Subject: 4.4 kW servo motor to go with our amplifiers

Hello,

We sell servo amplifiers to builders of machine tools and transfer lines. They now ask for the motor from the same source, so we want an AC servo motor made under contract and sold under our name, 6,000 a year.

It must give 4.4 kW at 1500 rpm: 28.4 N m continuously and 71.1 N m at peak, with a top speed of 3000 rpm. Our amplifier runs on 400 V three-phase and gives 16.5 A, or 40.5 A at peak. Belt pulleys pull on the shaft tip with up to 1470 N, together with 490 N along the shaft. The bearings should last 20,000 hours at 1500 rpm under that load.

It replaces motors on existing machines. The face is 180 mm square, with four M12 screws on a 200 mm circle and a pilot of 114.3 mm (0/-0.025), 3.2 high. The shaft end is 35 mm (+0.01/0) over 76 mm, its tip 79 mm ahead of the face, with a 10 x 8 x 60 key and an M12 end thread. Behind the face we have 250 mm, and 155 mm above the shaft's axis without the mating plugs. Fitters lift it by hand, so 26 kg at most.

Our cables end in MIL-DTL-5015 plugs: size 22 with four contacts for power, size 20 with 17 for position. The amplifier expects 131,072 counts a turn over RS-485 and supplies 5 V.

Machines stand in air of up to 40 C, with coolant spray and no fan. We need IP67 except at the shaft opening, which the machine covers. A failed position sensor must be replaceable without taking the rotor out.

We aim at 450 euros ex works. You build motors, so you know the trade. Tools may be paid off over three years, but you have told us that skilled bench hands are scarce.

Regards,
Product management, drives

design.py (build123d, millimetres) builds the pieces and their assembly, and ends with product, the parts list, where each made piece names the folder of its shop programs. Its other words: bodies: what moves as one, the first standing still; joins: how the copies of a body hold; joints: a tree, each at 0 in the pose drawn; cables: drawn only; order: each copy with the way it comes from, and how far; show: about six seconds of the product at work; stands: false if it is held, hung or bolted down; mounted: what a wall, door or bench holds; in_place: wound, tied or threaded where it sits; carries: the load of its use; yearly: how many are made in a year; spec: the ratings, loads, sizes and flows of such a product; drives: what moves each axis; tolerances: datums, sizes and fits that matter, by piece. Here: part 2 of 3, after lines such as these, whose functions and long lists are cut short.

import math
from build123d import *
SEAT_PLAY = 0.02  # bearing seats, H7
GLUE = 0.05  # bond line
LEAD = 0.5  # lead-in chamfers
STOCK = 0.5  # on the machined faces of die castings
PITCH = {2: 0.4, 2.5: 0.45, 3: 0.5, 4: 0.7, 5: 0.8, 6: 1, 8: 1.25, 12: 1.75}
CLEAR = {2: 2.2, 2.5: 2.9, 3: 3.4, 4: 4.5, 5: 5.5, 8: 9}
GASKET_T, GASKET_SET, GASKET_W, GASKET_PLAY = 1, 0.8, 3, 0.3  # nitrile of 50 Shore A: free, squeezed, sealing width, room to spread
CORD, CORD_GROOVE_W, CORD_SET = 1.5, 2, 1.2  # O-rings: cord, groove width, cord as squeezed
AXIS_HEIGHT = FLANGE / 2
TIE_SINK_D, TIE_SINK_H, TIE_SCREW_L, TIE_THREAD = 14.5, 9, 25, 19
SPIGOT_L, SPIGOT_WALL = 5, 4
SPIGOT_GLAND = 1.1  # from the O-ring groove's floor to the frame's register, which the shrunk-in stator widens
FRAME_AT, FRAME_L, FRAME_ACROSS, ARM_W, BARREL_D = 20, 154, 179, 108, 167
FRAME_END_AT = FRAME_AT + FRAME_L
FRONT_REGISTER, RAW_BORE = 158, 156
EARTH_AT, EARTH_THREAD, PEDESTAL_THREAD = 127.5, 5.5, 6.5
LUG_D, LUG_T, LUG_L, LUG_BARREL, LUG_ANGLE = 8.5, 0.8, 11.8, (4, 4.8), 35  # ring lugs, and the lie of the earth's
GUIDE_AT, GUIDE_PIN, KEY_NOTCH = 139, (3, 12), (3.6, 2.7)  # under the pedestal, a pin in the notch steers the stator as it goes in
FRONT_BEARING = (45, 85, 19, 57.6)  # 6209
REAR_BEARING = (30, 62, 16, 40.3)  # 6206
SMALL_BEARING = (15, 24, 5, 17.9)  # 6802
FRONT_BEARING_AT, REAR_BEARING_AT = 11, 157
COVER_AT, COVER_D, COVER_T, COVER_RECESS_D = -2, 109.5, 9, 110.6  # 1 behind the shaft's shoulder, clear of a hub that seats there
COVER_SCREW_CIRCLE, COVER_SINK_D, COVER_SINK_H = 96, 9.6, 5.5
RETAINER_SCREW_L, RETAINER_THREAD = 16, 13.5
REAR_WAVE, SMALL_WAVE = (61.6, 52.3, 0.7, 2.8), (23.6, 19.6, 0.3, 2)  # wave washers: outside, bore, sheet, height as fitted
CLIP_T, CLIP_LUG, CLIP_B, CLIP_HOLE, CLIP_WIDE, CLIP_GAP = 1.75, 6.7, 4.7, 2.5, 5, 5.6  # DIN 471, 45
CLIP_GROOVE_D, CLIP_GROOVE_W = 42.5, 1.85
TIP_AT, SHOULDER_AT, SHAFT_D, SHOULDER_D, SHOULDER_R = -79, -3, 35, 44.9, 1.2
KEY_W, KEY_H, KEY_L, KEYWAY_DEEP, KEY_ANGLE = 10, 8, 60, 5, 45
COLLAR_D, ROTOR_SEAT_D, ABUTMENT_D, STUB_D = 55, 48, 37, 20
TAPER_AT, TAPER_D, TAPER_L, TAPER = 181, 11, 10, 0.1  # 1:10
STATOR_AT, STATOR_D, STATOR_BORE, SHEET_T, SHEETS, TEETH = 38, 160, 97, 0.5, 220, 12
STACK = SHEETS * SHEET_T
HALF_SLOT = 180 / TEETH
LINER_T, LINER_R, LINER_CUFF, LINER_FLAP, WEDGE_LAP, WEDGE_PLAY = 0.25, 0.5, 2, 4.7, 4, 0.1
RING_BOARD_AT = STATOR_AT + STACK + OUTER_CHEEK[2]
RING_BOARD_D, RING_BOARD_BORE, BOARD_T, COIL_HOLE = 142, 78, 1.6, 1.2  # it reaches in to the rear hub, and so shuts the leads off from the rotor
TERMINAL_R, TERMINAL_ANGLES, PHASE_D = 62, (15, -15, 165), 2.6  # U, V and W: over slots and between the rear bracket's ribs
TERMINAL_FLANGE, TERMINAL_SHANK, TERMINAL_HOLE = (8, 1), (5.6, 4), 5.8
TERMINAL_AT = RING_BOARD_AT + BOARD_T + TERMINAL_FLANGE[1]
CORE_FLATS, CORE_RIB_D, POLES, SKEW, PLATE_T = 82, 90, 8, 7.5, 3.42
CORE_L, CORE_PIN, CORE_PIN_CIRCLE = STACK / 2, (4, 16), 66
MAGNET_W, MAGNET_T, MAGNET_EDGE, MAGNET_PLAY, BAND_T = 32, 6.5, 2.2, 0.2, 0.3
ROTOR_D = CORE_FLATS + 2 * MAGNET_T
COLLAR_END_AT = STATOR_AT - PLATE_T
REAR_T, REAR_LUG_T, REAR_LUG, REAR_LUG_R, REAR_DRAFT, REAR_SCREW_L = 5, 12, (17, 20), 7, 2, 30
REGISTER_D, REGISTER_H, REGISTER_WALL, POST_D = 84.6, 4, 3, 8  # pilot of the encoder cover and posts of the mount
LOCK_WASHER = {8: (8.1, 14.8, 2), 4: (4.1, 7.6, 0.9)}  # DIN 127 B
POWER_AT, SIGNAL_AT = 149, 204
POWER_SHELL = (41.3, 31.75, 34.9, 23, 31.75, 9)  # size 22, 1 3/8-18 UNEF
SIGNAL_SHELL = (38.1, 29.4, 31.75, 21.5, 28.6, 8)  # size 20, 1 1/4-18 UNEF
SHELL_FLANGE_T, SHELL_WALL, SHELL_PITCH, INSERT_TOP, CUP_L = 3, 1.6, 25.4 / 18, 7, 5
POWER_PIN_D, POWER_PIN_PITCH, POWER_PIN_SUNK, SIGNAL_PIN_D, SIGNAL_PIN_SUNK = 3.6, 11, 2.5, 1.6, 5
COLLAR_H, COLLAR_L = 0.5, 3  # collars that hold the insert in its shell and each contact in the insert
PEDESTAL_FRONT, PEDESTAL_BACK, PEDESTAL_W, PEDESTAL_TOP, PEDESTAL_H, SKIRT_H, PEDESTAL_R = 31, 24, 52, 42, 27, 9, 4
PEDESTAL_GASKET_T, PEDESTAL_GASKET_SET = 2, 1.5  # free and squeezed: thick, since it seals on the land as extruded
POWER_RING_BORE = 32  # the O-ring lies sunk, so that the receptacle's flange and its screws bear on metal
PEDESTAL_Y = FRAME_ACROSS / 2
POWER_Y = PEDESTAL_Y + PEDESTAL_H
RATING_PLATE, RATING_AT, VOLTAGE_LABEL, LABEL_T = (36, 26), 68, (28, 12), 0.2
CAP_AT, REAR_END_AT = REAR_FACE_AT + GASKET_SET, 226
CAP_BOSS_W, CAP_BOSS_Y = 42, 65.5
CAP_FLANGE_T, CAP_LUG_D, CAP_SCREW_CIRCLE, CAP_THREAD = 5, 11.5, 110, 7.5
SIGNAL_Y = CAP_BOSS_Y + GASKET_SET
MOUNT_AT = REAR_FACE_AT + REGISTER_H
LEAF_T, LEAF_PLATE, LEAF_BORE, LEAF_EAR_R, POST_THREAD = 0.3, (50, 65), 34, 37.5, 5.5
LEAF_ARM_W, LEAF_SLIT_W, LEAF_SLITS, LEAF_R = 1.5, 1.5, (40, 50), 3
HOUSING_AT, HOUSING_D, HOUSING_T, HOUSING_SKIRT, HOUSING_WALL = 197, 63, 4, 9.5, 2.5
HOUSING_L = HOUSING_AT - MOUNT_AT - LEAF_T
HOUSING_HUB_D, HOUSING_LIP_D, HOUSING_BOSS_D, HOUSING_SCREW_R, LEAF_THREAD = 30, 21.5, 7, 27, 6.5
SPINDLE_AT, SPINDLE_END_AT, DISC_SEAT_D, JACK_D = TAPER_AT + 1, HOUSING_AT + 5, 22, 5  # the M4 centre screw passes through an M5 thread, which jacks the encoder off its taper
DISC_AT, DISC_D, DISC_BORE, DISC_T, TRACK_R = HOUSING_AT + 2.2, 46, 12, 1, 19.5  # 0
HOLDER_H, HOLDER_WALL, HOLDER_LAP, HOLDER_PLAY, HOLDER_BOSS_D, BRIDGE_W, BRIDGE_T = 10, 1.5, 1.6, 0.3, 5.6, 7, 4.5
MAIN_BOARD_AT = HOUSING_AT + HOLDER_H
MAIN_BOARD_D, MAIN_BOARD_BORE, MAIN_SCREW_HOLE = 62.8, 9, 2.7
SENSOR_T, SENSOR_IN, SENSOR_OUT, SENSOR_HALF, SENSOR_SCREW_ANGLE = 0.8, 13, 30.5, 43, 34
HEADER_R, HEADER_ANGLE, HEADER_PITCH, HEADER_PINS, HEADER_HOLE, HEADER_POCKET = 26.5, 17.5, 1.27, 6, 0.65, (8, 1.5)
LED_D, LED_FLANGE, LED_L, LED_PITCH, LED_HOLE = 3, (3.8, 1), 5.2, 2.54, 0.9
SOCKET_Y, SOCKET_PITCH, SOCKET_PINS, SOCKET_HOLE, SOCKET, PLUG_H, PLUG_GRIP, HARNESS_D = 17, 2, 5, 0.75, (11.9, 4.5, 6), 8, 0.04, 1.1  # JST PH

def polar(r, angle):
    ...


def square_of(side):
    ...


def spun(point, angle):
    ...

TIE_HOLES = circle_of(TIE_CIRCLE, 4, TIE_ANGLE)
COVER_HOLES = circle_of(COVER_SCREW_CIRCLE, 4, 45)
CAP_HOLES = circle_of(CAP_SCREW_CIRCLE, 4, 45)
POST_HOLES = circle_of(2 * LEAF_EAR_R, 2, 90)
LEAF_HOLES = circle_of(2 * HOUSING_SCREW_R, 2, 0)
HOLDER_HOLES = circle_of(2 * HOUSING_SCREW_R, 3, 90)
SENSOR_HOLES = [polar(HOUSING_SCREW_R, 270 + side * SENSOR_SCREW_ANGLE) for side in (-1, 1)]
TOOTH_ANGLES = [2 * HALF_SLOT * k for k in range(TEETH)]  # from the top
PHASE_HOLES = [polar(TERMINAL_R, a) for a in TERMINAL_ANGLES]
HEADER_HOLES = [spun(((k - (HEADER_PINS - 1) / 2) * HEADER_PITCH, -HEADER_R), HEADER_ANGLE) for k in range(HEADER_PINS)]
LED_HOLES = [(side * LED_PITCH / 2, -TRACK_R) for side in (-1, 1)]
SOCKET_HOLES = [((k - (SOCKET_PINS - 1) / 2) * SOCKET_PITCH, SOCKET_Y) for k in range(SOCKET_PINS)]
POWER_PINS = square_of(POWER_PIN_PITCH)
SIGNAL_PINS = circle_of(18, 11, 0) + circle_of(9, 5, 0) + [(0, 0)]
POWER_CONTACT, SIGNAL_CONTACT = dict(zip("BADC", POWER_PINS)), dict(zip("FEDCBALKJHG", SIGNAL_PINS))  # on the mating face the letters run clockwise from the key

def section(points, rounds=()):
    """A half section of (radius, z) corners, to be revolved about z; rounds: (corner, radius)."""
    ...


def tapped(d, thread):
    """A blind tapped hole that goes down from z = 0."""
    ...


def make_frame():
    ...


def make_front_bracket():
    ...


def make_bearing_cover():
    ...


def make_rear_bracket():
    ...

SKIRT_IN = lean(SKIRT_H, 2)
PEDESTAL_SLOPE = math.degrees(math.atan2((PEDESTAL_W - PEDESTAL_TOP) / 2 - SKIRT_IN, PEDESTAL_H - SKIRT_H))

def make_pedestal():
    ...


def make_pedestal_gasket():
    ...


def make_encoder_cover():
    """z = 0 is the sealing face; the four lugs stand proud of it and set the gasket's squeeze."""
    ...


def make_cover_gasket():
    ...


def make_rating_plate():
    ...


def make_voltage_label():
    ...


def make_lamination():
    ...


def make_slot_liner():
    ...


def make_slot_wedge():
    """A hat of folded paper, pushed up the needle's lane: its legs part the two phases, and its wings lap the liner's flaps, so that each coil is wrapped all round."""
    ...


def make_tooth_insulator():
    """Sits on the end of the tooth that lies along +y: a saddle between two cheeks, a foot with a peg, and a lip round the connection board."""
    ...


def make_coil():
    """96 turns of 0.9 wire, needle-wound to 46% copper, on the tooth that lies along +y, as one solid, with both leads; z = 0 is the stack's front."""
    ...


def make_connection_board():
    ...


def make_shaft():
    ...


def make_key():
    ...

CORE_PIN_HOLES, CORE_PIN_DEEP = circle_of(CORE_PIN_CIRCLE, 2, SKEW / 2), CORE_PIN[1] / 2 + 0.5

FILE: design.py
def core_outline():
    """A flat for each magnet, between two ribs that locate it."""
    with BuildSketch() as outline:
        Circle(CORE_RIB_D / 2)
        with PolarLocations(CORE_FLATS / 2 - GLUE, POLES):
            Rectangle(MAGNET_T, MAGNET_W + MAGNET_PLAY, align=(Align.MIN, Align.CENTER), mode=Mode.SUBTRACT)
    return outline.sketch


def make_rotor_core():
    """Half of the core, for one row of magnets. Its pin holes stand half the skew off the poles, so that two halves, face to face, set the skew."""
    with BuildPart() as core:
        extrude(core_outline(), CORE_L)
        Hole(ROTOR_SEAT_D / 2)
        chamfer(core.edges().filter_by(GeomType.CIRCLE).group_by(SortBy.RADIUS)[0], LEAD)
        with Locations(*[(x, y, CORE_L) for x, y in CORE_PIN_HOLES]):
            Hole(CORE_PIN[0] / 2, CORE_PIN_DEEP)
    return core.part


def make_balance_plate():
    with BuildPart() as plate:
        with BuildSketch():
            Circle(ROTOR_D / 2 - GLUE)
            Circle(ROTOR_SEAT_D / 2, mode=Mode.SUBTRACT)
        extrude(amount=PLATE_T)
        chamfer(plate.edges().group_by(Axis.Z)[-1].sort_by(SortBy.RADIUS)[0], LEAD)
    return plate.part


def make_magnet():
    """A crowned block about +y, half the stack long."""
    foot = CORE_FLATS / 2
    with BuildPart() as magnet:
        with BuildSketch():
            with BuildLine():
                Polyline((MAGNET_W / 2, foot + MAGNET_EDGE), (MAGNET_W / 2, foot), (-MAGNET_W / 2, foot), (-MAGNET_W / 2, foot + MAGNET_EDGE))
                ThreePointArc((-MAGNET_W / 2, foot + MAGNET_EDGE), (0, ROTOR_D / 2), (MAGNET_W / 2, foot + MAGNET_EDGE))
            make_face()
        extrude(amount=CORE_L - 2 * GLUE, dir=(0, 0, 1))
    return magnet.part


def ring(bore, outside, width):
    with BuildPart() as tube:
        with BuildSketch():
            Circle(outside / 2)
            Circle(bore / 2, mode=Mode.SUBTRACT)
        extrude(amount=width)
    return tube.part


def make_magnet_band():
    return ring(ROTOR_D, ROTOR_D + 2 * BAND_T, STACK + 2 * PLATE_T)


# ---------------------------------------------------------------- encoder

HOUSING_SEAT_R, HOUSING_SEAT_L = (SMALL_BEARING[1] + SEAT_PLAY) / 2, 2 * SMALL_BEARING[2] + SMALL_WAVE[3]


def encoder_housing_casting():
    """z = 0 is the face that carries the detector board; hub, skirt and bosses point forward."""
    rim, hub, bore = HOUSING_D / 2 + STOCK, HOUSING_HUB_D / 2, SMALL_BEARING[1] / 2 - STOCK
    outline = [(bore, STOCK), (rim, STOCK), (rim - 0.3, -HOUSING_SKIRT), (rim - HOUSING_WALL, -HOUSING_SKIRT), (rim - HOUSING_WALL - 0.4, -HOUSING_T), (hub + 0.5, -HOUSING_T), (hub, -HOUSING_L),
               (HOUSING_LIP_D / 2 - STOCK - 0.2, -HOUSING_L), (HOUSING_LIP_D / 2 - STOCK, STOCK - HOUSING_SEAT_L), (bore - 0.5, STOCK - HOUSING_SEAT_L)]
    with BuildPart() as casting:
        revolve(section(outline, [(outline[4], 0.8), (outline[5], 1.5)]), Axis.Z)
        with BuildSketch(Plane.XY.offset(1 - HOUSING_T)):
            with Locations(*LEAF_HOLES):
                Circle(HOUSING_BOSS_D / 2 + 0.6)
        extrude(amount=HOUSING_T - 1 - HOUSING_L, taper=4)
    return casting.part


HOUSING_RIM = [(HOUSING_D / 2 + 2, -HOLDER_LAP - 0.4), (HOUSING_D / 2, -HOLDER_LAP - 0.4), (HOUSING_D / 2, -LEAD), (HOUSING_D / 2 - LEAD, 0)]
HOUSING_BORE = [(HOUSING_SEAT_R + 0.3, 0), (HOUSING_SEAT_R, -0.3), (HOUSING_SEAT_R, -HOUSING_SEAT_L), (HOUSING_LIP_D / 2, -HOUSING_SEAT_L), (HOUSING_LIP_D / 2, -HOUSING_L - 1)]
HEADER_CENTRE = spun((0, -HEADER_R), HEADER_ANGLE)


def make_encoder_housing():
    with BuildPart() as housing:
        add(encoder_housing_casting())
        revolve(section([*HOUSING_RIM, *HOUSING_BORE, (HOUSING_D / 2 + 2, -HOUSING_L - 1)]), Axis.Z, mode=Mode.INTERSECT)
        with Locations(*HOLDER_HOLES):
            Hole(2.5 / 2)
        with Locations(*SENSOR_HOLES):
            Hole(2 / 2)
        with Locations(HEADER_CENTRE):
            Hole(HEADER_POCKET[0] / 2, HEADER_POCKET[1])
        with Locations(*[Location((x, y, -HOUSING_L), (180, 0, 0)) for x, y in LEAF_HOLES]):
            add(tapped(3, LEAF_THREAD), mode=Mode.SUBTRACT)
    return housing.part


def encoder_mount_outline():
    (wide, high), inset = LEAF_PLATE, LEAF_ARM_W + LEAF_SLIT_W / 2
    with BuildSketch() as outline:
        RectangleRounded(wide, high, LEAF_R)
        SlotCenterToCenter(2 * LEAF_EAR_R, POST_D, rotation=90)
        SlotCenterToCenter(2 * HOUSING_SCREW_R, HOUSING_BOSS_D)
        fillet([v for v in outline.vertices() if min(math.dist((abs(v.X), abs(v.Y)), root) for root in ((POST_D / 2, high / 2), (wide / 2, HOUSING_BOSS_D / 2))) < 0.01], 1)
        with GridLocations(0, high - 2 * inset, 1, 2):
            SlotOverall(LEAF_SLITS[0], LEAF_SLIT_W, mode=Mode.SUBTRACT)
        with GridLocations(wide - 2 * inset, 0, 2, 1):
            SlotOverall(LEAF_SLITS[1], LEAF_SLIT_W, rotation=90, mode=Mode.SUBTRACT)
        Circle(LEAF_BORE / 2, mode=Mode.SUBTRACT)
        with Locations(*LEAF_HOLES, *POST_HOLES):
            Circle(CLEAR[3] / 2, mode=Mode.SUBTRACT)
    return outline.sketch


def make_encoder_mount():
    """A cross flexure: each ear hangs on two slender tangential arms. Those of the posts give up and down, those of the housing sideways, and all along the axis.
    Against turning they act end-on: 70 and 160 N/mm across, 2500 N m/rad in turn."""
    with BuildPart() as mount:
        extrude(encoder_mount_outline(), LEAF_T)
    return mount.part


# The encoder's shaft, z = 0 at its front: journal, shoulder, disc seat and pilot; taper socket and jacking thread
SPINDLE_L, SPINDLE_R, SPINDLE_SHOULDER, SPINDLE_SEAT = SPINDLE_END_AT - SPINDLE_AT, (SMALL_BEARING[0] - SEAT_PLAY) / 2, HOUSING_AT - SPINDLE_AT, DISC_AT - SPINDLE_AT
SOCKET_R, SOCKET_DEEP = (TAPER_D - TAPER * (SPINDLE_AT - TAPER_AT)) / 2, TAPER_L
SPINDLE_FRONT = [(SPINDLE_R - LEAD, 0), (SPINDLE_R, LEAD), (SPINDLE_R, SPINDLE_SHOULDER), (SMALL_BEARING[3] / 2 - 0.3, SPINDLE_SHOULDER), (SMALL_BEARING[3] / 2 - 0.3, SPINDLE_SHOULDER + 1), (DISC_SEAT_D / 2, SPINDLE_SHOULDER + 1)]
SPINDLE_REAR = [(DISC_BORE / 2 - GLUE - 0.3, SPINDLE_L), (DISC_BORE / 2 - GLUE, SPINDLE_L - 0.3), (DISC_BORE / 2 - GLUE, SPINDLE_SEAT), (DISC_SEAT_D / 2, SPINDLE_SEAT)]
SPINDLE_SOCKET = [(SOCKET_R + 0.3, 0), (SOCKET_R - 0.3 * TAPER / 2, 0.3), (SOCKET_R - SOCKET_DEEP * TAPER / 2, SOCKET_DEEP), (JACK_D / 2, SOCKET_DEEP)]


def make_encoder_shaft():
    with BuildPart() as spindle:
        revolve(section([*SPINDLE_FRONT, *SPINDLE_REAR[::-1], (JACK_D / 2, SPINDLE_L), *SPINDLE_SOCKET[::-1]]), Axis.Z)
    return spindle.part


def make_code_disc():
    return ring(DISC_BORE, DISC_D, DISC_T)


HOLDER_BORE_R, HOLDER_TOP = (HOUSING_D + HOLDER_PLAY) / 2, HOLDER_H + BOARD_T
HOLDER_R = HOLDER_BORE_R + HOLDER_WALL


def make_emitter_holder():
    """The dust ring, with three spacers for the main board and a bridge that holds the emitter over the disc."""
    top = Plane.XY.offset(HOLDER_H)
    with BuildPart() as holder:
        revolve(section([(HOLDER_BORE_R, -HOLDER_LAP), (HOLDER_R - 0.15, -HOLDER_LAP), (HOLDER_R, HOLDER_TOP), (HOLDER_BORE_R, HOLDER_TOP), (HOLDER_BORE_R - 0.13, HOLDER_H)]), Axis.Z)
        with BuildSketch(top):
            with Locations(*HOLDER_HOLES):
                Circle(HOLDER_BOSS_D / 2)
            with PolarLocations((HOUSING_SCREW_R + HOLDER_BORE_R) / 2 + 0.5, 3, 90):
                Rectangle(HOLDER_BORE_R - HOUSING_SCREW_R, HOLDER_WALL)
        extrude(amount=-HOLDER_H, taper=0.7)
        with BuildSketch(top):
            with Locations((0, -TRACK_R)):
                Circle(BRIDGE_W / 2)
        extrude(amount=-BRIDGE_T, taper=1)
        with BuildSketch(top):
            with Locations((0, -(TRACK_R + HOLDER_BORE_R + 0.5) / 2)):
                Rectangle(BRIDGE_W - 1, HOLDER_BORE_R + 0.5 - TRACK_R)
        extrude(amount=-BRIDGE_T / 2, taper=1)
        with BuildSketch(top):
            with Locations(*HOLDER_HOLES):
                Circle(CLEAR[2.5] / 2 + 0.05)
            with Locations((0, -TRACK_R)):
                Circle(LED_D / 2 + 0.12)
        extrude(amount=-HOLDER_H, taper=0.6, mode=Mode.SUBTRACT)
        with Locations((0, -TRACK_R, HOLDER_H)):
            Hole(LED_FLANGE[0] / 2 + 0.15, LED_FLANGE[1])
    return holder.part


def make_detector_board():
    with BuildPart() as board:
        with BuildSketch() as outline:
            with BuildLine():
                Polyline((0, 0), polar(2 * SENSOR_OUT, 270 - SENSOR_HALF), polar(2 * SENSOR_OUT, 270 + SENSOR_HALF), close=True)
            make_face()
            Circle(SENSOR_OUT, mode=Mode.INTERSECT)
            Circle(SENSOR_IN, mode=Mode.SUBTRACT)
        extrude(amount=SENSOR_T, dir=(0, 0, 1))
        with Locations(*SENSOR_HOLES):
            Hole(CLEAR[2] / 2)
        with Locations(*HEADER_HOLES):
            Hole(HEADER_HOLE / 2)
    return board.part


def make_main_board():
    with BuildPart() as board:
        with BuildSketch():
            Circle(MAIN_BOARD_D / 2)
            Circle(MAIN_BOARD_BORE / 2, mode=Mode.SUBTRACT)
        extrude(amount=BOARD_T)
        for holes, d in ((HOLDER_HOLES, MAIN_SCREW_HOLE), (HEADER_HOLES, HEADER_HOLE), (LED_HOLES, LED_HOLE), (SOCKET_HOLES, SOCKET_HOLE)):
            with Locations(*holes):
                Hole(d / 2)
    return board.part


# ---------------------------------------------------------------- bought parts


def make_emitter():
    """z = 0 is the back of its flange; it shines toward -z."""
    with BuildPart() as led:
        outline = [(0, 0), (LED_FLANGE[0] / 2, 0), (LED_FLANGE[0] / 2, -LED_FLANGE[1]), (LED_D / 2, -LED_FLANGE[1]), (LED_D / 2, -LED_L), (0, -LED_L)]
        revolve(section(outline, [(outline[4], LED_D / 2 - 0.1)]), Axis.Z)
        with BuildSketch():
            with GridLocations(LED_PITCH, 0, 2, 1):
                Rectangle(0.5, 0.5)
        extrude(amount=BOARD_T + 1)
    return led.part


def make_stacking_header():
    high = HOLDER_H - SENSOR_T
    with BuildPart() as header:
        with BuildSketch(Plane.XY.offset(-SENSOR_T - 0.7)):
            with GridLocations(HEADER_PITCH, 0, HEADER_PINS, 1):
                Rectangle(0.4, 0.4)
        extrude(amount=SENSOR_T + 0.7 + high + BOARD_T + 1)
        with Locations((0, 0, 0.5), (0, 0, high - 0.5)):
            Box(HEADER_PINS * HEADER_PITCH, 2.1, 1)
    return header.part


def make_harness_socket():
    length, width, high = SOCKET
    with BuildPart() as socket:
        Box(length, width, high, align=(Align.CENTER, Align.CENTER, Align.MIN))
        with BuildSketch(Plane.XY.offset(high)):
            Rectangle(length - 1, width - 1)
            with Locations((0, width / 2)):
                Rectangle(length - 5, 2)  # the window that keys the plug
        extrude(amount=1.5 - high, mode=Mode.SUBTRACT)
        with BuildSketch():
            with GridLocations(SOCKET_PITCH, 0, SOCKET_PINS, 1):
                Rectangle(0.5, 0.5)
        extrude(amount=-BOARD_T - 1.4)
    return socket.part


def make_harness_plug():
    length, width, high = SOCKET
    with BuildPart() as plug:
        with BuildSketch(Plane.XY.offset(1.5)):
            Rectangle(length - 1 + PLUG_GRIP, width - 1 + PLUG_GRIP)
            with Locations((0, width / 2 - 0.5)):
                Rectangle(length - 5.2, 1)
        extrude(amount=high - 1.5)
        with BuildSketch(Plane.XY.offset(high)):
            Rectangle(length, width)
        extrude(amount=PLUG_H - high)
    return plug.part


def make_receptacle_shell(shell):
    """z = 0 is the flange's underside."""
    flange, holes, thread, high, back, deep = shell
    crest, mouth, first = thread / 2, thread / 2 - SHELL_WALL, SHELL_FLANGE_T + 3
    turns = int((high - 1.5 - first) / SHELL_PITCH)
    ribs = [p for k in range(turns) for p in ((crest - 0.7, first + k * SHELL_PITCH), (crest, first + (k + 0.4) * SHELL_PITCH), (crest, first + (k + 0.6) * SHELL_PITCH))]
    with BuildPart() as body:
        with BuildSketch():
            RectangleRounded(flange, flange, 4)
            Circle(back / 2 - 1, mode=Mode.SUBTRACT)
            with Locations(*square_of(holes)):
                Circle(1.6, mode=Mode.SUBTRACT)
        extrude(amount=SHELL_FLANGE_T)
        revolve(section([(back / 2 - 1.5, -deep), (back / 2, -deep), (back / 2, 0), (crest - 0.7, 0), *ribs, (crest - 0.7, first + turns * SHELL_PITCH), (crest - 0.7, high), (mouth, high), (mouth, INSERT_TOP), (back / 2 - 1.5, INSERT_TOP)]), Axis.Z)
        Cylinder(back / 2 - 1.5 + COLLAR_H, COLLAR_L, mode=Mode.SUBTRACT)
        with BuildSketch(Plane.XY.offset(INSERT_TOP)):
            with Locations((-mouth + 0.3, 0)):
                Rectangle(1.6, 2)  # the polarising key
        extrude(amount=high - INSERT_TOP - 1)
    return body.part


def make_receptacle_insert(shell, pins, d):
    with BuildPart() as insert:
        with BuildSketch(Plane.XY.offset(-shell[5])):
            Circle(shell[4] / 2 - 1.5)
        extrude(amount=shell[5] + INSERT_TOP)
        Cylinder(shell[4] / 2 - 1.5 + COLLAR_H, COLLAR_L)
        with Locations(*pins):
            Hole(d / 2)
            Cylinder(d / 2 + COLLAR_H, COLLAR_L, mode=Mode.SUBTRACT)
    return insert.part


def make_contact(shell, d, sunk):
    """A pin with a solder cup at its foot."""
    foot, tip = -shell[5] - CUP_L, shell[3] - sunk
    with BuildPart() as pin:
        revolve(section([(0, foot + CUP_L - 1), (0.35 * d, foot + CUP_L - 1), (0.35 * d, foot), (d / 2, foot), (d / 2, tip), (0, tip)], [((d / 2, tip), 0.45 * d)]), Axis.Z)
        Cylinder(d / 2 + COLLAR_H, COLLAR_L)
    return pin.part


def make_receptacle_gasket(shell):
    with BuildPart() as gasket:
        with BuildSketch():
            RectangleRounded(shell[0], shell[0], 4)
            Circle(shell[4] / 2 + 0.2, mode=Mode.SUBTRACT)
            with Locations(*square_of(shell[1])):
                Circle(1.6, mode=Mode.SUBTRACT)
        extrude(amount=GASKET_T)
    return gasket.part


def make_phase_terminal():
    """A tapped bush that is soldered into the connection board; z = 0 is the face for the lug."""
    with BuildPart() as bush:
        for d, length in (TERMINAL_FLANGE, (TERMINAL_SHANK[0], TERMINAL_FLANGE[1] + TERMINAL_SHANK[1])):
            Cylinder(d / 2, length, align=(Align.CENTER, Align.CENTER, Align.MAX))
        Hole(4 / 2)
    return bush.part


def make_ring_lug():
    """Bare crimp ring terminal M4, 1.5 to 2.5 mm2; the wire leaves along +x."""
    with BuildPart() as lug:
        with BuildSketch():
            Circle(LUG_D / 2)
            Rectangle(LUG_L - LUG_BARREL[1] + 0.6, 0.85 * LUG_BARREL[0], align=(Align.MIN, Align.CENTER))
            Circle(4.3 / 2, mode=Mode.SUBTRACT)
        extrude(amount=LUG_T)
        with BuildSketch(Plane.YZ.offset(LUG_L)):
            with Locations((0, LUG_BARREL[0] / 2)):
                Circle(LUG_BARREL[0] / 2)
                Circle(LUG_BARREL[0] / 2 - LUG_T, mode=Mode.SUBTRACT)
        extrude(amount=-LUG_BARREL[1])
    return lug.part


def ball_radius(bearing):
    return 0.15 * (bearing[1] - bearing[0])


def make_inner_ring(bearing):
    with BuildPart() as inner:
        add(ring(bearing[0], bearing[3], bearing[2]))
        chamfer(inner.edges().filter_by(GeomType.CIRCLE).group_by(SortBy.RADIUS)[0], bearing[2] / 18)
        with Locations((0, 0, bearing[2] / 2)):
            Torus((bearing[0] + bearing[1]) / 4, ball_radius(bearing) + 0.03, mode=Mode.SUBTRACT)  # the raceway
    return inner.part


def make_outer_ring(bearing):
    """The outer ring with balls, cage and seals."""
    bore, outside, width, land = bearing
    lip, race, sunk, edge = land / 2 + 0.08, outside / 2 - (land - bore) / 2 * 0.85, width / 25, width / 18
    with BuildPart() as outer:
        revolve(section([(lip, sunk), (race, sunk), (race, 0), (outside / 2 - edge, 0), (outside / 2, edge), (outside / 2, width - edge), (outside / 2 - edge, width), (race, width), (race, width - sunk), (lip, width - sunk)]), Axis.Z)
        with Locations((0, 0, width / 2)):
            Torus((bore + outside) / 4, ball_radius(bearing))  # the balls' track
    return outer.part


def make_circlip():
    inner, across = CLIP_GROOVE_D / 2, CLIP_GAP / 2 + CLIP_WIDE / 2
    with BuildPart() as clip:
        with BuildSketch() as flat:
            with Locations((0, 0.2 * CLIP_B)):
                Circle(inner + 0.8 * CLIP_B)
            with Locations((-across, -0.6 * inner), (across, -0.6 * inner)):
                Rectangle(CLIP_WIDE, inner + CLIP_LUG, align=(Align.CENTER, Align.MAX))
            Circle(inner + CLIP_LUG, mode=Mode.INTERSECT)
            Circle(inner, mode=Mode.SUBTRACT)
            Rectangle(CLIP_GAP, inner + 2 * CLIP_LUG, align=(Align.CENTER, Align.MAX), mode=Mode.SUBTRACT)
            fillet(flat.vertices(), 0.15 * CLIP_B)
            down = math.sqrt((inner + CLIP_LUG - CLIP_HOLE) ** 2 - across**2)
            with Locations((-across, -down), (across, -down)):
                Circle(CLIP_HOLE / 2, mode=Mode.SUBTRACT)
        extrude(amount=CLIP_T)
    return clip.part


def make_wave_washer(sizes):
    outside, bore, sheet, high = sizes
    wave = (high - sheet) / 2
    rim = lambda r: Edge.make_spline([(*polar(r, a), wave + wave * math.cos(math.radians(3 * a))) for a in range(0, 360, 10)], periodic=True)
    with BuildPart() as washer:
        extrude(Face.make_surface_from_curves(rim(bore / 2), rim(outside / 2)), amount=sheet, dir=(0, 0, 1))
    return washer.part


def make_lock_washer(d):
    with BuildPart() as washer:
        add(ring(*LOCK_WASHER[d]))
        Box(d, d / 10, d, align=(Align.MIN, Align.CENTER, Align.MIN), mode=Mode.SUBTRACT)
    return washer.part


def make_o_ring(bore):
    with BuildPart() as seal:
        Torus((bore + CORD) / 2, CORD / 2)
    return seal.part


HEADS = {"ISO4762": {2.5: (4.5, 2.5, 2), 3: (5.5, 3, 2.5), 4: (7, 4, 3), 5: (8.5, 5, 4), 8: (13, 8, 6)},  # diameter, height, key or recess
         "ISO7045": {2: (4, 1.6, 2), 3: (5.6, 2.4, 3), 4: (8, 3.1, 4.4)}, "ISO7380": {3: (5.7, 1.65, 2)}}


def make_screw(standard, d, length):
    head, high, key = HEADS[standard][d]
    outline = [(0, -length), (0.38 * d, -length), (d / 2, 0.12 * d - length), (d / 2, 0), (head / 2, 0), (head / 2, high), (0, high)]
    with BuildPart() as screw:
        revolve(section(outline, [(outline[5], high * (0.1 if standard == "ISO4762" else 0.6))]), Axis.Z)
        with BuildSketch(Plane.XY.offset(high)):
            if standard == "ISO7045":
                Rectangle(key, key / 5)
                Rectangle(key / 5, key)
            else:
                RegularPolygon(key / 2, 6, major_radius=False)
        extrude(amount=-0.55 * high, mode=Mode.SUBTRACT)
    return screw.part


def make_spring_pin(d, length):
    """ISO 8752, as fitted; it runs down from z = 0."""
    with BuildPart() as pin:
        Cylinder(d / 2, length, align=(Align.CENTER, Align.CENTER, Align.MAX))
        chamfer(pin.edges().filter_by(GeomType.CIRCLE), 0.1 * d)
        Hole(0.3 * d)
        Box(d, 0.12 * d, length, align=(Align.MIN, Align.CENTER, Align.MAX), mode=Mode.SUBTRACT)
    return pin.part


# ---------------------------------------------------------------- places


def on_axis(z, turn=0.0, x=0.0, y=0.0, flip=False):
    """The place of a piece whose z runs along the axis, at station z; flipped, its z points forward."""
    return Plane(origin=(z, x, AXIS_HEIGHT + y), x_dir=(0, 1, 0), z_dir=(1, 0, 0)).location * Rot(0, 0, turn) * Rot(0, 180 * flip, 0)


def upright(z, y, along=0.0, across=0.0):
    """The place of a piece that stands y above the axis."""
    return Location((z + along, across, AXIS_HEIGHT + y))


SUNK = (GASKET_SET - GASKET_T) / 2  # a seal is drawn with its free section: a loose one with half of its squeeze in each face, a self-adhesive one with all of it in the other face
ROW_TURNS = (KEY_ANGLE - SKEW / 2, KEY_ANGLE + SKEW / 2)
MAGNET_PLACES = [on_axis(STATOR_AT + row * CORE_L + GLUE, turn + 360 * k / POLES) for row, turn in enumerate(ROW_TURNS) for k in range(POLES)]
LUG_TURNS = [a + math.copysign(85, 90 - a) for a in TERMINAL_ANGLES]  # the phase lugs point up along the board's rim
LABEL_PLACE = upright(POWER_AT, PEDESTAL_Y + (SKIRT_H + PEDESTAL_H) / 2, -2, -(PEDESTAL_W + PEDESTAL_TOP) / 4 + SKIRT_IN / 2) * Rot(90 - PEDESTAL_SLOPE, 0, 0) * Pos(0, 1.5)

if __name__ == "__main__":
    lamination, liner, insulator, coil, magnet, plate = make_lamination(), make_slot_liner(), make_tooth_insulator(), make_coil(), make_magnet(), make_balance_plate()
    wedge, core, core_pin = make_slot_wedge(), make_rotor_core(), make_spring_pin(*CORE_PIN)
    terminal, lug, lug_washer, lug_screw = make_phase_terminal(), make_ring_lug(), make_lock_washer(4), make_screw("ISO7045", 4, 6)
    small_inner, small_outer = make_inner_ring(SMALL_BEARING), make_outer_ring(SMALL_BEARING)
    power_pin, signal_pin = make_contact(POWER_SHELL, POWER_PIN_D, POWER_PIN_SUNK), make_contact(SIGNAL_SHELL, SIGNAL_PIN_D, SIGNAL_PIN_SUNK)
    tie_screw, lock_washer, cover_screw, cap_screw = make_screw("ISO4762", 8, TIE_SCREW_L), make_lock_washer(8), make_screw("ISO4762", 5, RETAINER_SCREW_L), make_screw("ISO4762", 4, 12)
    pedestal_screw, signal_screw, leaf_screw, post_screw = make_screw("ISO7045", 3, 35), make_screw("ISO7045", 3, 8), make_screw("ISO7380", 3, 6), make_screw("ISO4762", 3, 5)
    rear_screw, board_screw, sensor_screw = make_screw("ISO4762", 8, REAR_SCREW_L), make_screw("ISO4762", 2.5, 16), make_screw("ISO7045", 2, 4)
    assembly = Compound(children=[
        on_axis(FRAME_AT) * make_frame(),  # Frame-1
        on_axis(0) * make_front_bracket(),  # Front bracket-1
        on_axis(COVER_AT) * make_bearing_cover(),  # Bearing cover-1
        on_axis(FRAME_END_AT) * make_rear_bracket(),  # Rear bracket-1
        upright(POWER_AT, PEDESTAL_Y) * make_pedestal(),  # Pedestal-1
        upright(POWER_AT, PEDESTAL_Y + (PEDESTAL_GASKET_SET - PEDESTAL_GASKET_T) / 2) * make_pedestal_gasket(),  # Pedestal gasket-1
        on_axis(CAP_AT) * make_encoder_cover(),  # Encoder cover-1
        on_axis(CAP_AT - GASKET_T) * make_cover_gasket(),  # Cover gasket-1
        upright(RATING_AT, FRAME_ACROSS / 2) * make_rating_plate(),  # Rating plate-1
        LABEL_PLACE * make_voltage_label(),  # Voltage label-1
        on_axis(FRAME_AT + SPIGOT_L / 2) * make_o_ring(FRONT_REGISTER - CORD - SPIGOT_GLAND),  # Front O-ring-1
        on_axis(FRAME_END_AT - SPIGOT_L / 2) * make_o_ring(STATOR_D - CORD - SPIGOT_GLAND),  # Rear O-ring-1
        *[on_axis(STATOR_AT + k * SHEET_T) * lamination for k in range(SHEETS)],  # Stator lamination
        *[on_axis(STATOR_AT - LINER_CUFF, a - HALF_SLOT) * liner for a in TOOTH_ANGLES],  # Slot liner
        *[on_axis(STATOR_AT - LINER_CUFF, a - HALF_SLOT) * wedge for a in TOOTH_ANGLES],  # Slot wedge
        *[on_axis(z, a, flip=z == STATOR_AT) * insulator for z in (STATOR_AT, STATOR_AT + STACK) for a in TOOTH_ANGLES],  # Tooth insulator
        *[on_axis(STATOR_AT, a) * coil for a in TOOTH_ANGLES],  # Stator coil
        on_axis(RING_BOARD_AT) * make_connection_board(),  # Connection board-1

        *[on_axis(TERMINAL_AT, 0, *p) * terminal for p in PHASE_HOLES],  # Phase terminal
        *[on_axis(TERMINAL_AT, turn, *p) * lug for p, turn in zip(PHASE_HOLES, LUG_TURNS)],  # Phase lug
        *[on_axis(TERMINAL_AT + LUG_T, 0, *p) * lug_washer for p in PHASE_HOLES],  # Phase washer
        *[on_axis(TERMINAL_AT + LUG_T + LOCK_WASHER[4][2], 0, *p) * lug_screw for p in PHASE_HOLES],  # Phase screw
        on_axis(0, KEY_ANGLE) * make_shaft(),  # Shaft-1
        on_axis(TIP_AT, KEY_ANGLE) * Plane(origin=(0, SHAFT_D / 2 - KEYWAY_DEEP, 0), x_dir=(0, 0, 1), z_dir=(0, 1, 0)).location * make_key(),  # Key-1
        on_axis(STATOR_AT, ROW_TURNS[0]) * core,  # Rotor core-1
        on_axis(STATOR_AT + STACK, ROW_TURNS[1], flip=True) * core,  # Rotor core-2
        *[on_axis(STATOR_AT + CORE_L + CORE_PIN[1] / 2, 0, *spun(p, ROW_TURNS[0])) * core_pin for p in CORE_PIN_HOLES],  # Core pin
        *[on_axis(z, flip=True) * plate for z in (STATOR_AT, STATOR_AT + STACK + PLATE_T)],  # Balance plate
        *[place * magnet for place in MAGNET_PLACES],  # Rotor magnet
        on_axis(COLLAR_END_AT) * make_magnet_band(),  # Magnet band-1
        on_axis(FRONT_BEARING_AT) * make_inner_ring(FRONT_BEARING),  # Front bearing inner ring-1
        on_axis(FRONT_BEARING_AT) * make_outer_ring(FRONT_BEARING),  # Front bearing outer ring-1
        on_axis(FRONT_BEARING_AT - CLIP_T) * make_circlip(),  # Circlip-1
        on_axis(REAR_BEARING_AT) * make_inner_ring(REAR_BEARING),  # Rear bearing inner ring-1
        on_axis(REAR_BEARING_AT) * make_outer_ring(REAR_BEARING),  # Rear bearing outer ring-1
        on_axis(REAR_BEARING_AT + REAR_BEARING[2]) * make_wave_washer(REAR_WAVE),  # Wave washer-1
        on_axis(MOUNT_AT) * make_encoder_mount(),  # Encoder mount-1
        on_axis(HOUSING_AT) * make_encoder_housing(),  # Encoder housing-1
        on_axis(SPINDLE_AT) * make_encoder_shaft(),  # Encoder shaft-1
        *[on_axis(HOUSING_AT - z) * small_inner for z in (HOUSING_SEAT_L, SMALL_BEARING[2])],  # Encoder bearing inner ring
        *[on_axis(HOUSING_AT - z) * small_outer for z in (HOUSING_SEAT_L, SMALL_BEARING[2])],  # Encoder bearing outer ring
        on_axis(HOUSING_AT - HOUSING_SEAT_L + SMALL_BEARING[2]) * make_wave_washer(SMALL_WAVE),  # Encoder wave washer-1
        on_axis(DISC_AT) * make_code_disc(),  # Code disc-1
        on_axis(HOUSING_AT) * make_detector_board(),  # Detector board-1
        on_axis(HOUSING_AT + SENSOR_T, HEADER_ANGLE, *HEADER_CENTRE) * make_stacking_header(),  # Stacking header-1
        on_axis(HOUSING_AT) * make_emitter_holder(),  # Emitter holder-1
        on_axis(MAIN_BOARD_AT, y=-TRACK_R) * make_emitter(),  # Emitter-1
        on_axis(MAIN_BOARD_AT) * make_main_board(),  # Main board-1
        on_axis(MAIN_BOARD_AT + BOARD_T, y=SOCKET_Y) * make_harness_socket(),  # Harness socket-1
        on_axis(MAIN_BOARD_AT + BOARD_T, y=SOCKET_Y) * make_harness_plug(),  # Harness plug-1
        upright(POWER_AT, POWER_Y) * make_receptacle_shell(POWER_SHELL),  # Power receptacle-1
        upright(POWER_AT, POWER_Y) * make_receptacle_insert(POWER_SHELL, POWER_PINS, POWER_PIN_D),  # Power insert-1
        *[upright(POWER_AT, POWER_Y, *p) * power_pin for p in POWER_PINS],  # Power contact
        upright(POWER_AT, POWER_Y - CORD_SET / 2) * make_o_ring(POWER_RING_BORE),  # Power O-ring-1
        upright(SIGNAL_AT, SIGNAL_Y) * make_receptacle_shell(SIGNAL_SHELL),  # Signal receptacle-1
        upright(SIGNAL_AT, SIGNAL_Y) * make_receptacle_insert(SIGNAL_SHELL, SIGNAL_PINS, SIGNAL_PIN_D),  # Signal insert-1
        *[upright(SIGNAL_AT, SIGNAL_Y, *p) * signal_pin for p in SIGNAL_PINS],  # Signal contact
        upright(SIGNAL_AT, CAP_BOSS_Y + SUNK) * make_receptacle_gasket(SIGNAL_SHELL),  # Signal gasket-1
        upright(GUIDE_AT, FRAME_ACROSS / 2) * make_spring_pin(*GUIDE_PIN),  # Stator guide pin-1
        upright(EARTH_AT, FRAME_ACROSS / 2) * Rot(0, 0, LUG_ANGLE) * lug,  # Earth lug-1
        upright(EARTH_AT, FRAME_ACROSS / 2 + LUG_T) * lug_washer,  # Earth washer-1
        upright(EARTH_AT, FRAME_ACROSS / 2 + LUG_T + LOCK_WASHER[4][2]) * lug_screw,  # Earth screw-1
        *[on_axis(TIE_SINK_H, 0, *p, flip=True) * tie_screw for p in TIE_HOLES],  # Front screw
        *[on_axis(FRAME_END_AT + REAR_LUG_T, 0, *p) * lock_washer for p in TIE_HOLES],  # Lock washer
        *[on_axis(FRAME_END_AT + REAR_LUG_T + LOCK_WASHER[8][2], 0, *p) * rear_screw for p in TIE_HOLES],  # Rear screw
        *[on_axis(COVER_AT + COVER_SINK_H, 0, *p, flip=True) * cover_screw for p in COVER_HOLES],  # Retainer screw
        *[on_axis(CAP_AT + CAP_FLANGE_T, 0, *p) * cap_screw for p in CAP_HOLES],  # Cover screw
        *[upright(POWER_AT, POWER_Y + SHELL_FLANGE_T, *p) * pedestal_screw for p in square_of(POWER_SHELL[1])],  # Pedestal screw
        *[upright(SIGNAL_AT, SIGNAL_Y + SHELL_FLANGE_T, *p) * signal_screw for p in square_of(SIGNAL_SHELL[1])],  # Receptacle screw
        *[on_axis(MOUNT_AT, 0, *p, flip=True) * leaf_screw for p in LEAF_HOLES],  # Mount screw
        *[on_axis(MOUNT_AT + LEAF_T, 0, *p) * post_screw for p in POST_HOLES],  # Post screw
        *[on_axis(MAIN_BOARD_AT + BOARD_T, 0, *p) * board_screw for p in HOLDER_HOLES],  # Board screw
        *[on_axis(HOUSING_AT + SENSOR_T, 0, *p) * sensor_screw for p in SENSOR_HOLES],  # Detector screw
        on_axis(SPINDLE_END_AT) * make_screw("ISO4762", 4, 20),  # Centre screw-1
    ])


def copies(name, count, first=1):
    return [f"{name}-{k}" for k in range(first, first + count)]


def made(folder, material, finish, **more):
    return {"folder": folder, "material": material, "finish": finish, **more}


def bought(name, material, finish, grams, **more):
    return {"bought": name, "material": material, "finish": finish, "grams": grams, **more}


def put(names, way, travel, **more):
    return {"put": [names] if isinstance(names, str) else names, "from": way, "travel": travel, **more}


def wire(d, finish, *points):
    """A lead on the housing through ((station, across, above the axis), direction) points."""
    return {"d": d, "finish": finish, "through": [["housing", [z, x, AXIS_HEIGHT + y], way] for (z, x, y), way in points]}


def phase_lead(colour, k, r, pin, rim_angles):
    """From a power contact down through the window, in an S behind the connection board, and along its rim to lug k; r is the S's first radius."""
    side, (x, y), turn = math.copysign(1, PHASE_HOLES[k][0]), PHASE_HOLES[k], LUG_TURNS[k]
    bends = [(SLACK_CENTRE, r, a, 90) for a in (180, 225, 270, 310, 350)] + [(SLACK_BACK, SLACK_SPAN - r, a, -90) for a in (130, 90, 55)]
    bends += [((0, 0), math.hypot(*SLACK_BACK) + SLACK_SPAN - r, a, -90) for a in rim_angles]
    points = [((PHASE_AT, side * (cx + polar(radius, a)[0]), cy + polar(radius, a)[1]), [0, side * polar(1, a + way)[0], polar(1, a + way)[1]]) for (cx, cy), radius, a, way in bends]
    return wire(PHASE_D, colour, ((POWER_AT + pin[0], pin[1], POWER_CUP_Y), DOWN), ((PHASE_AT, side * (SLACK_CENTRE[0] - r), RING_BOARD_D / 2), DOWN), *points,
                ((PHASE_AT, x + polar(LUG_L, turn)[0], y + polar(LUG_L, turn)[1]), [0, *polar(-1, turn)]))


FORE, AFT, UP, DOWN = [-1, 0, 0], [1, 0, 0], [0, 0, 1], [0, 0, -1]
BLACK, CAST = "#26272a paint", "aluminium A380"
POWER_UNIT, SIGNAL_UNIT = "box receptacle connector MS3102A22-22P, 4 pins, 46 A, 500 V", "box receptacle connector MS3102A20-29P, 17 pins, 13 A"
FRONT_UNIT, REAR_UNIT = "ball bearing 6209-2RZ, 45 x 85 x 19", "ball bearing 6206-2RZ, 30 x 62 x 16"
LAMINATIONS, LINERS, INSULATORS, COILS, MAGNETS = copies("Stator lamination", SHEETS), copies("Slot liner", TEETH), copies("Tooth insulator", 2 * TEETH), copies("Stator coil", TEETH), copies("Rotor magnet", 2 * POLES)
WEDGES, CORES, TERMINALS = copies("Slot wedge", TEETH), copies("Rotor core", 2), copies("Phase terminal", 3)
ARAMID, RING_LUG, LUG_WASHER = "aramid slot insulation paper Nomex 410, 0.25 thick, 220 C, 8 kV", "bare crimp ring terminal M4, 1.5-2.5 mm2", "spring lock washer M4, DIN 127 B, 4.1 x 7.6 x 0.9"
POWER_CUP_Y, SIGNAL_CUP_Y = POWER_Y - POWER_SHELL[5] - CUP_L, SIGNAL_Y - SIGNAL_SHELL[5] - CUP_L
PHASE_AT, PLUG_AT = TERMINAL_AT + LUG_BARREL[0] / 2, MAIN_BOARD_AT + BOARD_T + PLUG_H
SLACK_CENTRE, SLACK_RADII = (13, 51.5), (11, 8)  # the S in the phase leads
SLACK_SPAN = sum(SLACK_RADII)
SLACK_BACK = (SLACK_CENTRE[0] + polar(SLACK_SPAN, -10)[0], SLACK_CENTRE[1] + polar(SLACK_SPAN, -10)[1])
LUG_END, LOOP_AT, LOOP_R, LOOP_Y, HARNESS_BEND, HARNESS_R = polar(LUG_L, LUG_ANGLE), POWER_AT + 7.5, 10, 93.5, 5, 13
HARNESS_AT = PLUG_AT + HARNESS_BEND

product = {
    "name": "AC servo motor, 4.4 kW, 1500 rpm, 400 V",
    "yearly": 6000,
    "pieces": {
        "Frame": made("frame", "aluminium 6063-T6", BLACK),
        "Front bracket": made("front_bracket", CAST, "aluminium"),  # the face is bright; the edge is painted black
        "Bearing cover": made("bearing_cover", CAST, "aluminium"),
        "Rear bracket": made("rear_bracket", CAST, BLACK),
        "Pedestal": made("pedestal", CAST, BLACK),
        "Pedestal gasket": made("pedestal_gasket", "rubber NBR", "black rubber"),
        "Encoder cover": made("encoder_cover", CAST, BLACK),
        "Cover gasket": made("cover_gasket", "rubber NBR", "black rubber"),
        "Rating plate": made("rating_plate", "PET", "white plastic"),
        "Voltage label": made("voltage_label", "PET", "#4aa3f0 plastic"),
        "Stator lamination": made("stator_lamination", "electrical steel M400-50A", "steel"),
        "Tooth insulator": made("tooth_insulator", "PPS-GF40", "#b9a57c plastic"),
        "Connection board": made("connection_board", "FR4", "green plastic"),
        "Shaft": made("shaft", "steel C45", "bright steel"),
        "Rotor core": made("rotor_core", "sintered steel", "steel"),
        "Balance plate": made("balance_plate", "stainless steel 304", "stainless steel"),
        "Encoder mount": made("encoder_mount", "stainless spring steel 301", "stainless steel"),
        "Encoder housing": made("encoder_housing", CAST, "aluminium"),
        "Encoder shaft": made("encoder_shaft", "stainless steel 303", "stainless steel"),
        "Emitter holder": made("emitter_holder", "PBT-GF30", "black plastic"),
        "Detector board": made("detector_board", "FR4", "green plastic"),
        "Main board": made("main_board", "FR4", "green plastic"),
        "Stator coil": bought("enamelled copper winding wire 0.9 mm, class 200, motor coil of 96 turns, 4.1 A", "copper", "copper", 157),
        "Slot liner": bought(f"{ARAMID}, pre-creased slot cell", "aramid paper", "#efe6c8 plastic", 2),
        "Slot wedge": bought(f"{ARAMID}, pre-creased slot closure", "aramid paper", "#efe6c8 plastic", 1.4),
        "Rotor magnet": bought("neodymium bread-loaf magnet N42SH, 32 x 6.5 x 55, 150 C, nickel-plated", "neodymium", "nickel", 67),
        "Magnet band": bought("resin-impregnated glass banding tape, 0.3 thick", "glass fibre", "#c9b56a plastic", 19),
        "Key": bought("parallel key JIS B 1301 10 x 8 x 60, one end round, steel C45", "steel C45", "bright steel", 37),
        "Front bearing inner ring": bought(FRONT_UNIT, "bearing steel 100Cr6", "bright steel", 140),
        "Front bearing outer ring": bought(FRONT_UNIT, "bearing steel 100Cr6", "bright steel", 280),
        "Rear bearing inner ring": bought(REAR_UNIT, "bearing steel 100Cr6", "bright steel", 65),
        "Rear bearing outer ring": bought(REAR_UNIT, "bearing steel 100Cr6", "bright steel", 135),
        "Encoder bearing inner ring": {"bought": "BEARING 6802"},
        "Encoder bearing outer ring": {"bought": "BEARING 6802"},
        "Circlip": bought("shaft circlip DIN 471 45 x 1.75, groove 42.5 x 1.85", "spring steel", "blackened spring steel", 7.2, flexible=True),  # spread with pliers over the shaft's shoulder
        "Wave washer": bought("wave spring washer for bearing 6206, 61.6 x 52.3 x 0.7, free height 4.5, 120 N at 2.8", "spring steel", "bright steel", 4.6),
        "Encoder wave washer": bought("wave spring washer for bearing 6802, 23.6 x 19.6 x 0.3, free height 2.8, 20 N at 2", "spring steel", "bright steel", 0.3),
        "Front O-ring": {"bought": f"ORING {FRONT_REGISTER - 2 * CORD:g}x{CORD}"},
        "Rear O-ring": {"bought": f"ORING {STATOR_D - 2 * CORD:g}x{CORD}"},
        "Code disc": bought("chrome-on-glass encoder disc 46 x 12 x 1, 2048 lines, index and pole tracks", "glass", "clear", 4),
        "Emitter": bought("infrared LED 3 mm, point source with collimating lens, 850 nm, 20 mA, 125 C", "epoxy", "clear", 0.2),
        "Stacking header": bought("board stacking pin header 1x6, 1.27 mm pitch, 9.2 high", "brass", "gold", 0.3),
        "Harness socket": bought("JST PH header B5B-PH-K, 5 pins, 2 A", "PA66", "white plastic", 0.3),
        "Harness plug": bought("JST PH plug PHR-5 with crimp contacts, 2 A", "PA66", "white plastic", 0.3),
        "Power receptacle": bought(POWER_UNIT, "aluminium", "#3a3a32 paint", 26),
        "Power insert": bought(POWER_UNIT, "diallyl phthalate", "black plastic", 14),
        "Power contact": bought(POWER_UNIT, "brass", "silver", 2.7),
        "Power O-ring": {"bought": f"ORING {POWER_RING_BORE}x{CORD}"},
        "Signal receptacle": bought(SIGNAL_UNIT, "aluminium", "#55553f paint", 22),
        "Signal insert": bought(SIGNAL_UNIT, "diallyl phthalate", "black plastic", 11),
        "Signal contact": bought(SIGNAL_UNIT, "brass", "silver", 0.5),
        "Signal gasket": bought("flange gasket for MS3102 shell size 20, 1 thick", "rubber NBR", "black rubber", 1),
        "Phase terminal": bought("solder-in threaded bush terminal M4, tinned brass, 50 A, 150 C", "brass", "tin", 0.7,
                                 threads=[{"male": False, "d": 4, "pitch": PITCH[4], "from": [0, 0, 0], "to": [0, 0, -TERMINAL_FLANGE[1] - TERMINAL_SHANK[1]]}]),
        "Phase lug": bought(RING_LUG, "copper, tinned", "tin", 0.74),
        "Phase washer": bought(LUG_WASHER, "spring steel", "zinc steel", 0.2),
        "Earth lug": bought(RING_LUG, "copper, tinned", "tin", 0.74),
        "Earth washer": bought(LUG_WASHER, "spring steel", "zinc steel", 0.2),
        "Lock washer": bought("spring lock washer M8, DIN 127 B, 8.1 x 14.8 x 2", "spring steel", "blackened steel", 1.8),
        "Stator guide pin": bought("slotted spring pin ISO 8752 3 x 12, heavy duty, 6.32 kN", "spring steel", "oiled spring steel", 0.39),
        "Core pin": bought("slotted spring pin ISO 8752 4 x 16, heavy duty, 11.24 kN", "spring steel", "oiled spring steel", 0.93),
        # Every screw without a spring washer goes in with thread lock. The bearing cover's four take 3 N m, and the pedestal's 0.9 N m, which is 6 kN from flange to frame through bare metal
        # The encoder's centre screw takes 1.5 N m and no more: its taper swells the hollow shaft under the front 6802
        "Phase screw": {"bought": "ISO7045 M4x6"},
        "Earth screw": {"bought": "ISO7045 M4x6"},
        "Front screw": {"bought": f"ISO4762 M8x{TIE_SCREW_L}", "finish": "blackened steel"},
        "Rear screw": {"bought": f"ISO4762 M8x{REAR_SCREW_L}", "finish": "blackened steel"},
        "Retainer screw": {"bought": f"ISO4762 M5x{RETAINER_SCREW_L}", "finish": "zinc steel"},
        "Cover screw": {"bought": "ISO4762 M4x12", "finish": "blackened steel"},
        "Pedestal screw": {"bought": "ISO7045 M3x35"},
        "Receptacle screw": {"bought": "ISO7045 M3x8"},
        "Mount screw": {"bought": "ISO7380 M3x6"},
        "Post screw": {"bought": "ISO4762 M3x5"},
        "Board screw": {"bought": "ISO4762 M2.5x16"},
        "Detector screw": {"bought": "ISO7045 M2x4"},
        "Centre screw": {"bought": "ISO4762 M4x20"},
    },
    # Balls and cage are drawn as part of each bearing's outer ring
    "bodies": {
        "housing": ["Frame-1"],
        "rotor": ["Shaft-1", "Key-1", *CORES, *copies("Core pin", 2), *copies("Balance plate", 2), *MAGNETS, "Magnet band-1", "Front bearing inner ring-1", "Rear bearing inner ring-1", "Circlip-1",
                  "Encoder shaft-1", *copies("Encoder bearing inner ring", 2), "Code disc-1", "Centre screw-1"],
    },
    "joins": [
        *[[a, b, "weld"] for a, b in zip(LAMINATIONS, LAMINATIONS[1:])],  # six laser seams along the notches
        *[[sheet, "Frame-1", "press"] for sheet in LAMINATIONS],  # the frame is shrunk on hot
        ["Stator guide pin-1", "Frame-1", "press"],
        *[[piece, LAMINATIONS[SHEETS // 2], "glue"] for piece in LINERS],  # impregnating varnish, here and below; it bonds a liner to every sheet
        *[[wedge, liner, "glue"] for wedge, liner in zip(WEDGES, LINERS)],
        *[[piece, LAMINATIONS[0 if k < TEETH else -1], "glue"] for k, piece in enumerate(INSULATORS)],
        *[[COILS[k % TEETH], piece, "glue"] for k, piece in enumerate(INSULATORS)],
        *[[piece, "Connection board-1", "solder"] for piece in COILS + TERMINALS],
        *[[piece, "Shaft-1", "press"] for piece in ("Key-1", *CORES, *copies("Balance plate", 2), "Front bearing inner ring-1", "Rear bearing inner ring-1")],
        *[[pin, core, "press"] for pin in copies("Core pin", 2) for core in CORES],
        *[[piece, CORES[k // POLES], "glue"] for k, piece in enumerate(MAGNETS)],
        *[["Magnet band-1", piece, "glue"] for piece in copies("Balance plate", 2)],  # its resin also bonds it to the magnets and fills the gaps between them
        *[[piece, "Encoder shaft-1", "glue"] for piece in copies("Encoder bearing inner ring", 2)],  # retaining compound, cured with the shaft held home against the wave washer, which preloads the pair back to back
        *[[piece, "Encoder housing-1", "glue"] for piece in copies("Encoder bearing outer ring", 2)],
        ["Code disc-1", "Encoder shaft-1", "glue"],  # its tracks are centred to 0.002 under a microscope, within the pilot's play, before the glue is cured by light
        ["Stacking header-1", "Detector board-1", "solder"],
        *[[piece, "Main board-1", "solder"] for piece in ("Stacking header-1", "Emitter-1", "Harness socket-1")],
        ["Harness plug-1", "Harness socket-1", "press"],  # held by its friction lock and pulled by hand
        ["Cover gasket-1", "Encoder cover-1", "glue"],  # self-adhesive, as are the two labels
        ["Rating plate-1", "Frame-1", "glue"],
        ["Voltage label-1", "Pedestal-1", "glue"],
    ],
    "joints": [{"name": "shaft", "type": "hinge", "on": "housing", "moves": "rotor", "at": [FRONT_BEARING_AT + FRONT_BEARING[2] / 2, 0, AXIS_HEIGHT], "axis": AFT}],
    # Direct drive, 96 turns a phase. With the magnets at 100 C and the iron's saturation: 30.9 N m at the rated 16.5 A, 73.9 N m at the peak of 40.5 A; 3000 rpm at most
    "drives": [{"joint": "shaft", "by": [COILS[0], "Rotor core-1"], "rated": 28.4, "peak": 71.1, "speed": 18000, "brake": False}],
    # Rails, both from the amplifier in its cabinet, which also has the fuses, the overload trip, the emergency stop and the dynamic brake:
    #   400 V three-phase, 16.5 A rated, 40.5 A peak: power contacts A, B, C -> 2.5 mm2 leads -> ring lugs -> terminals of the connection board -> four coils a phase, in star
    #   protective earth: power contact D -> 2.5 mm2 lead -> earth lug on the frame, on which brackets, pedestal and cover seat with bare faces
    #   5 V, 0.15 A: signal contacts H and G -> harness -> main board -> emitter, and 3.3 V by the stacking header -> detector board
    #   position, RS-485: line driver -> TVS array at the main board's socket -> harness -> signal contacts C and D; frame ground on contact J
    "cables": [
        # Each phase lead has 30 of slack, so that the receptacle lifts until its solder cups are in the open; their lengths and colours tell the terminals
        phase_lead("red plastic", 0, SLACK_RADII[0], POWER_CONTACT["A"], [40]), phase_lead("white plastic", 1, SLACK_RADII[1], POWER_CONTACT["B"], [40, 15]), phase_lead("blue plastic", 2, SLACK_RADII[0], POWER_CONTACT["C"], [40]),
        # The earth lead loops round the phases: long enough to screw on its lug with the pedestal lifted, and the last to tear
        wire(PHASE_D, "#7fb520 plastic", ((EARTH_AT + LUG_END[0], LUG_END[1], PEDESTAL_Y + LUG_BARREL[0] / 2), [*polar(1, LUG_ANGLE), 0]),
             *[((LOOP_AT + polar(LOOP_R, a)[0], polar(LOOP_R, a)[1], LOOP_Y), [*polar(1, a - 90), 0]) for a in range(85, -120, -40)],
             ((POWER_AT + POWER_CONTACT["D"][0], POWER_CONTACT["D"][1], POWER_CUP_Y), UP)),
        # The harness loops behind the main board, so that it is plugged in with the cover held 45 off
        *[wire(HARNESS_D, colour, ((PLUG_AT, x, y), AFT), ((HARNESS_AT, x, y - HARNESS_BEND), DOWN), ((HARNESS_AT, x, 0), DOWN), ((HARNESS_AT, HARNESS_R, x - HARNESS_R), [0, 1, 0]),
               ((HARNESS_AT, 2 * HARNESS_R - x, 0), UP), ((PLUG_AT, HARNESS_R / 2 - x, HOLDER_R), UP), ((SIGNAL_AT + along, across, SIGNAL_CUP_Y), UP))
          for colour, (x, y), (along, across) in zip(("red plastic", "black plastic", "blue plastic", "white plastic", "green plastic"), SOCKET_HOLES, [SIGNAL_CONTACT[letter] for letter in "HGCDJ"])],
    ],
    "order": [
        {"group": "connections", "steps": [{"put": ["Connection board-1"]}, put(TERMINALS, AFT, 10)]},
        {"group": "stator", "steps": [
            {"put": LAMINATIONS[:1]}, *[put(sheet, AFT, 5) for sheet in LAMINATIONS[1:]],
            put(LINERS, AFT, STACK + 10), put(INSULATORS[:TEETH], FORE, 15), put(INSULATORS[TEETH:], AFT, 15),
            {"put": COILS, "in_place": "wound"}, put(WEDGES, AFT, STACK + 20), put("@connections", AFT, 10)]},
        {"group": "front end", "steps": [{"put": ["Front bracket-1"]}, put("Front O-ring-1", AFT, 20), put(["Front bearing inner ring-1", "Front bearing outer ring-1"], FORE, 40)]},
        {"group": "core", "steps": [{"put": CORES[:1]}, put(copies("Core pin", 2), AFT, 15), put(CORES[1], AFT, 15)]},
        {"group": "rotor", "steps": [
            {"put": ["Shaft-1"]}, put("Balance plate-1", AFT, 165), put("@core", AFT, 160), put("Balance plate-2", AFT, 50),
            *[put(name, [0, *polar(1, 90 + ROW_TURNS[k // POLES] + 360 * k / POLES)], 20) for k, name in enumerate(MAGNETS)],  # they are magnetised after banding and balancing
            {"put": ["Magnet band-1"], "in_place": "wound"}, put(["Rear bearing inner ring-1", "Rear bearing outer ring-1"], AFT, 40),
            put("@front end", FORE, 120), put("Circlip-1", FORE, 95), put("Bearing cover-1", FORE, 95), put(copies("Retainer screw", 4), FORE, 25)]},  # the front end is pressed on by its inner ring
        {"group": "rear end", "steps": [{"put": ["Rear bracket-1"]}, put("Rear O-ring-1", FORE, 20), put("Wave washer-1", FORE, 25)]},
        {"group": "detector", "steps": [{"put": ["Detector board-1"]}, put("Stacking header-1", AFT, 10)]},
        {"group": "processor", "steps": [{"put": ["Main board-1"]}, put("Harness socket-1", AFT, 10)]},
        {"group": "encoder", "steps": [
            {"put": ["Encoder housing-1"]}, put("Encoder mount-1", FORE, 10), put(copies("Mount screw", 2), FORE, 15),
            put(["Encoder bearing inner ring-1", "Encoder bearing outer ring-1"], AFT, 15), put("Encoder wave washer-1", AFT, 15), put(["Encoder bearing inner ring-2", "Encoder bearing outer ring-2"], AFT, 15),
            # The detector is shifted in its screws' play until sine and cosine of the turning disc are right, and only then screwed down
            put("Encoder shaft-1", AFT, 20), put("@detector", AFT, 15), put("Code disc-1", AFT, 15), put(copies("Detector screw", 2), AFT, 20),
            put("Emitter holder-1", AFT, 20), put("Emitter-1", AFT, 15), put("@processor", AFT, 10), put(copies("Board screw", 3), AFT, 25)]},
        {"group": "cover", "steps": [
            {"put": ["Encoder cover-1"]}, put("Cover gasket-1", FORE, 10), put("Signal gasket-1", UP, 10),
            put(["Signal receptacle-1", "Signal insert-1", *copies("Signal contact", len(SIGNAL_PINS))], UP, 20), put(copies("Receptacle screw", 4), UP, 35)]},
        {"put": ["Frame-1"]}, put("Stator guide pin-1", UP, 20), put("@stator", AFT, 160),
        put("Pedestal gasket-1", UP, 15), put("Earth lug-1", UP, 10), put("Earth washer-1", UP, 10), put("Earth screw-1", UP, 15),
        put("Pedestal-1", UP, 15), put("Power O-ring-1", UP, 10),
        # The receptacle brings its three phase leads, soldered and lugged on the bench; they are screwed to the terminals through the open rear end
        put(["Power receptacle-1", "Power insert-1", *copies("Power contact", len(POWER_PINS))], UP, 20), put(copies("Pedestal screw", 4), UP, 60),
        put(copies("Phase lug", 3), AFT, 15), put(copies("Phase washer", 3), AFT, 15), put(copies("Phase screw", 3), AFT, 20),
        put("@rear end", AFT, 25), put(copies("Lock washer", 4), AFT, 15), put(copies("Rear screw", 4), AFT, 45),
        put("@rotor", FORE, 185), put(copies("Front screw", 4), FORE, 40),
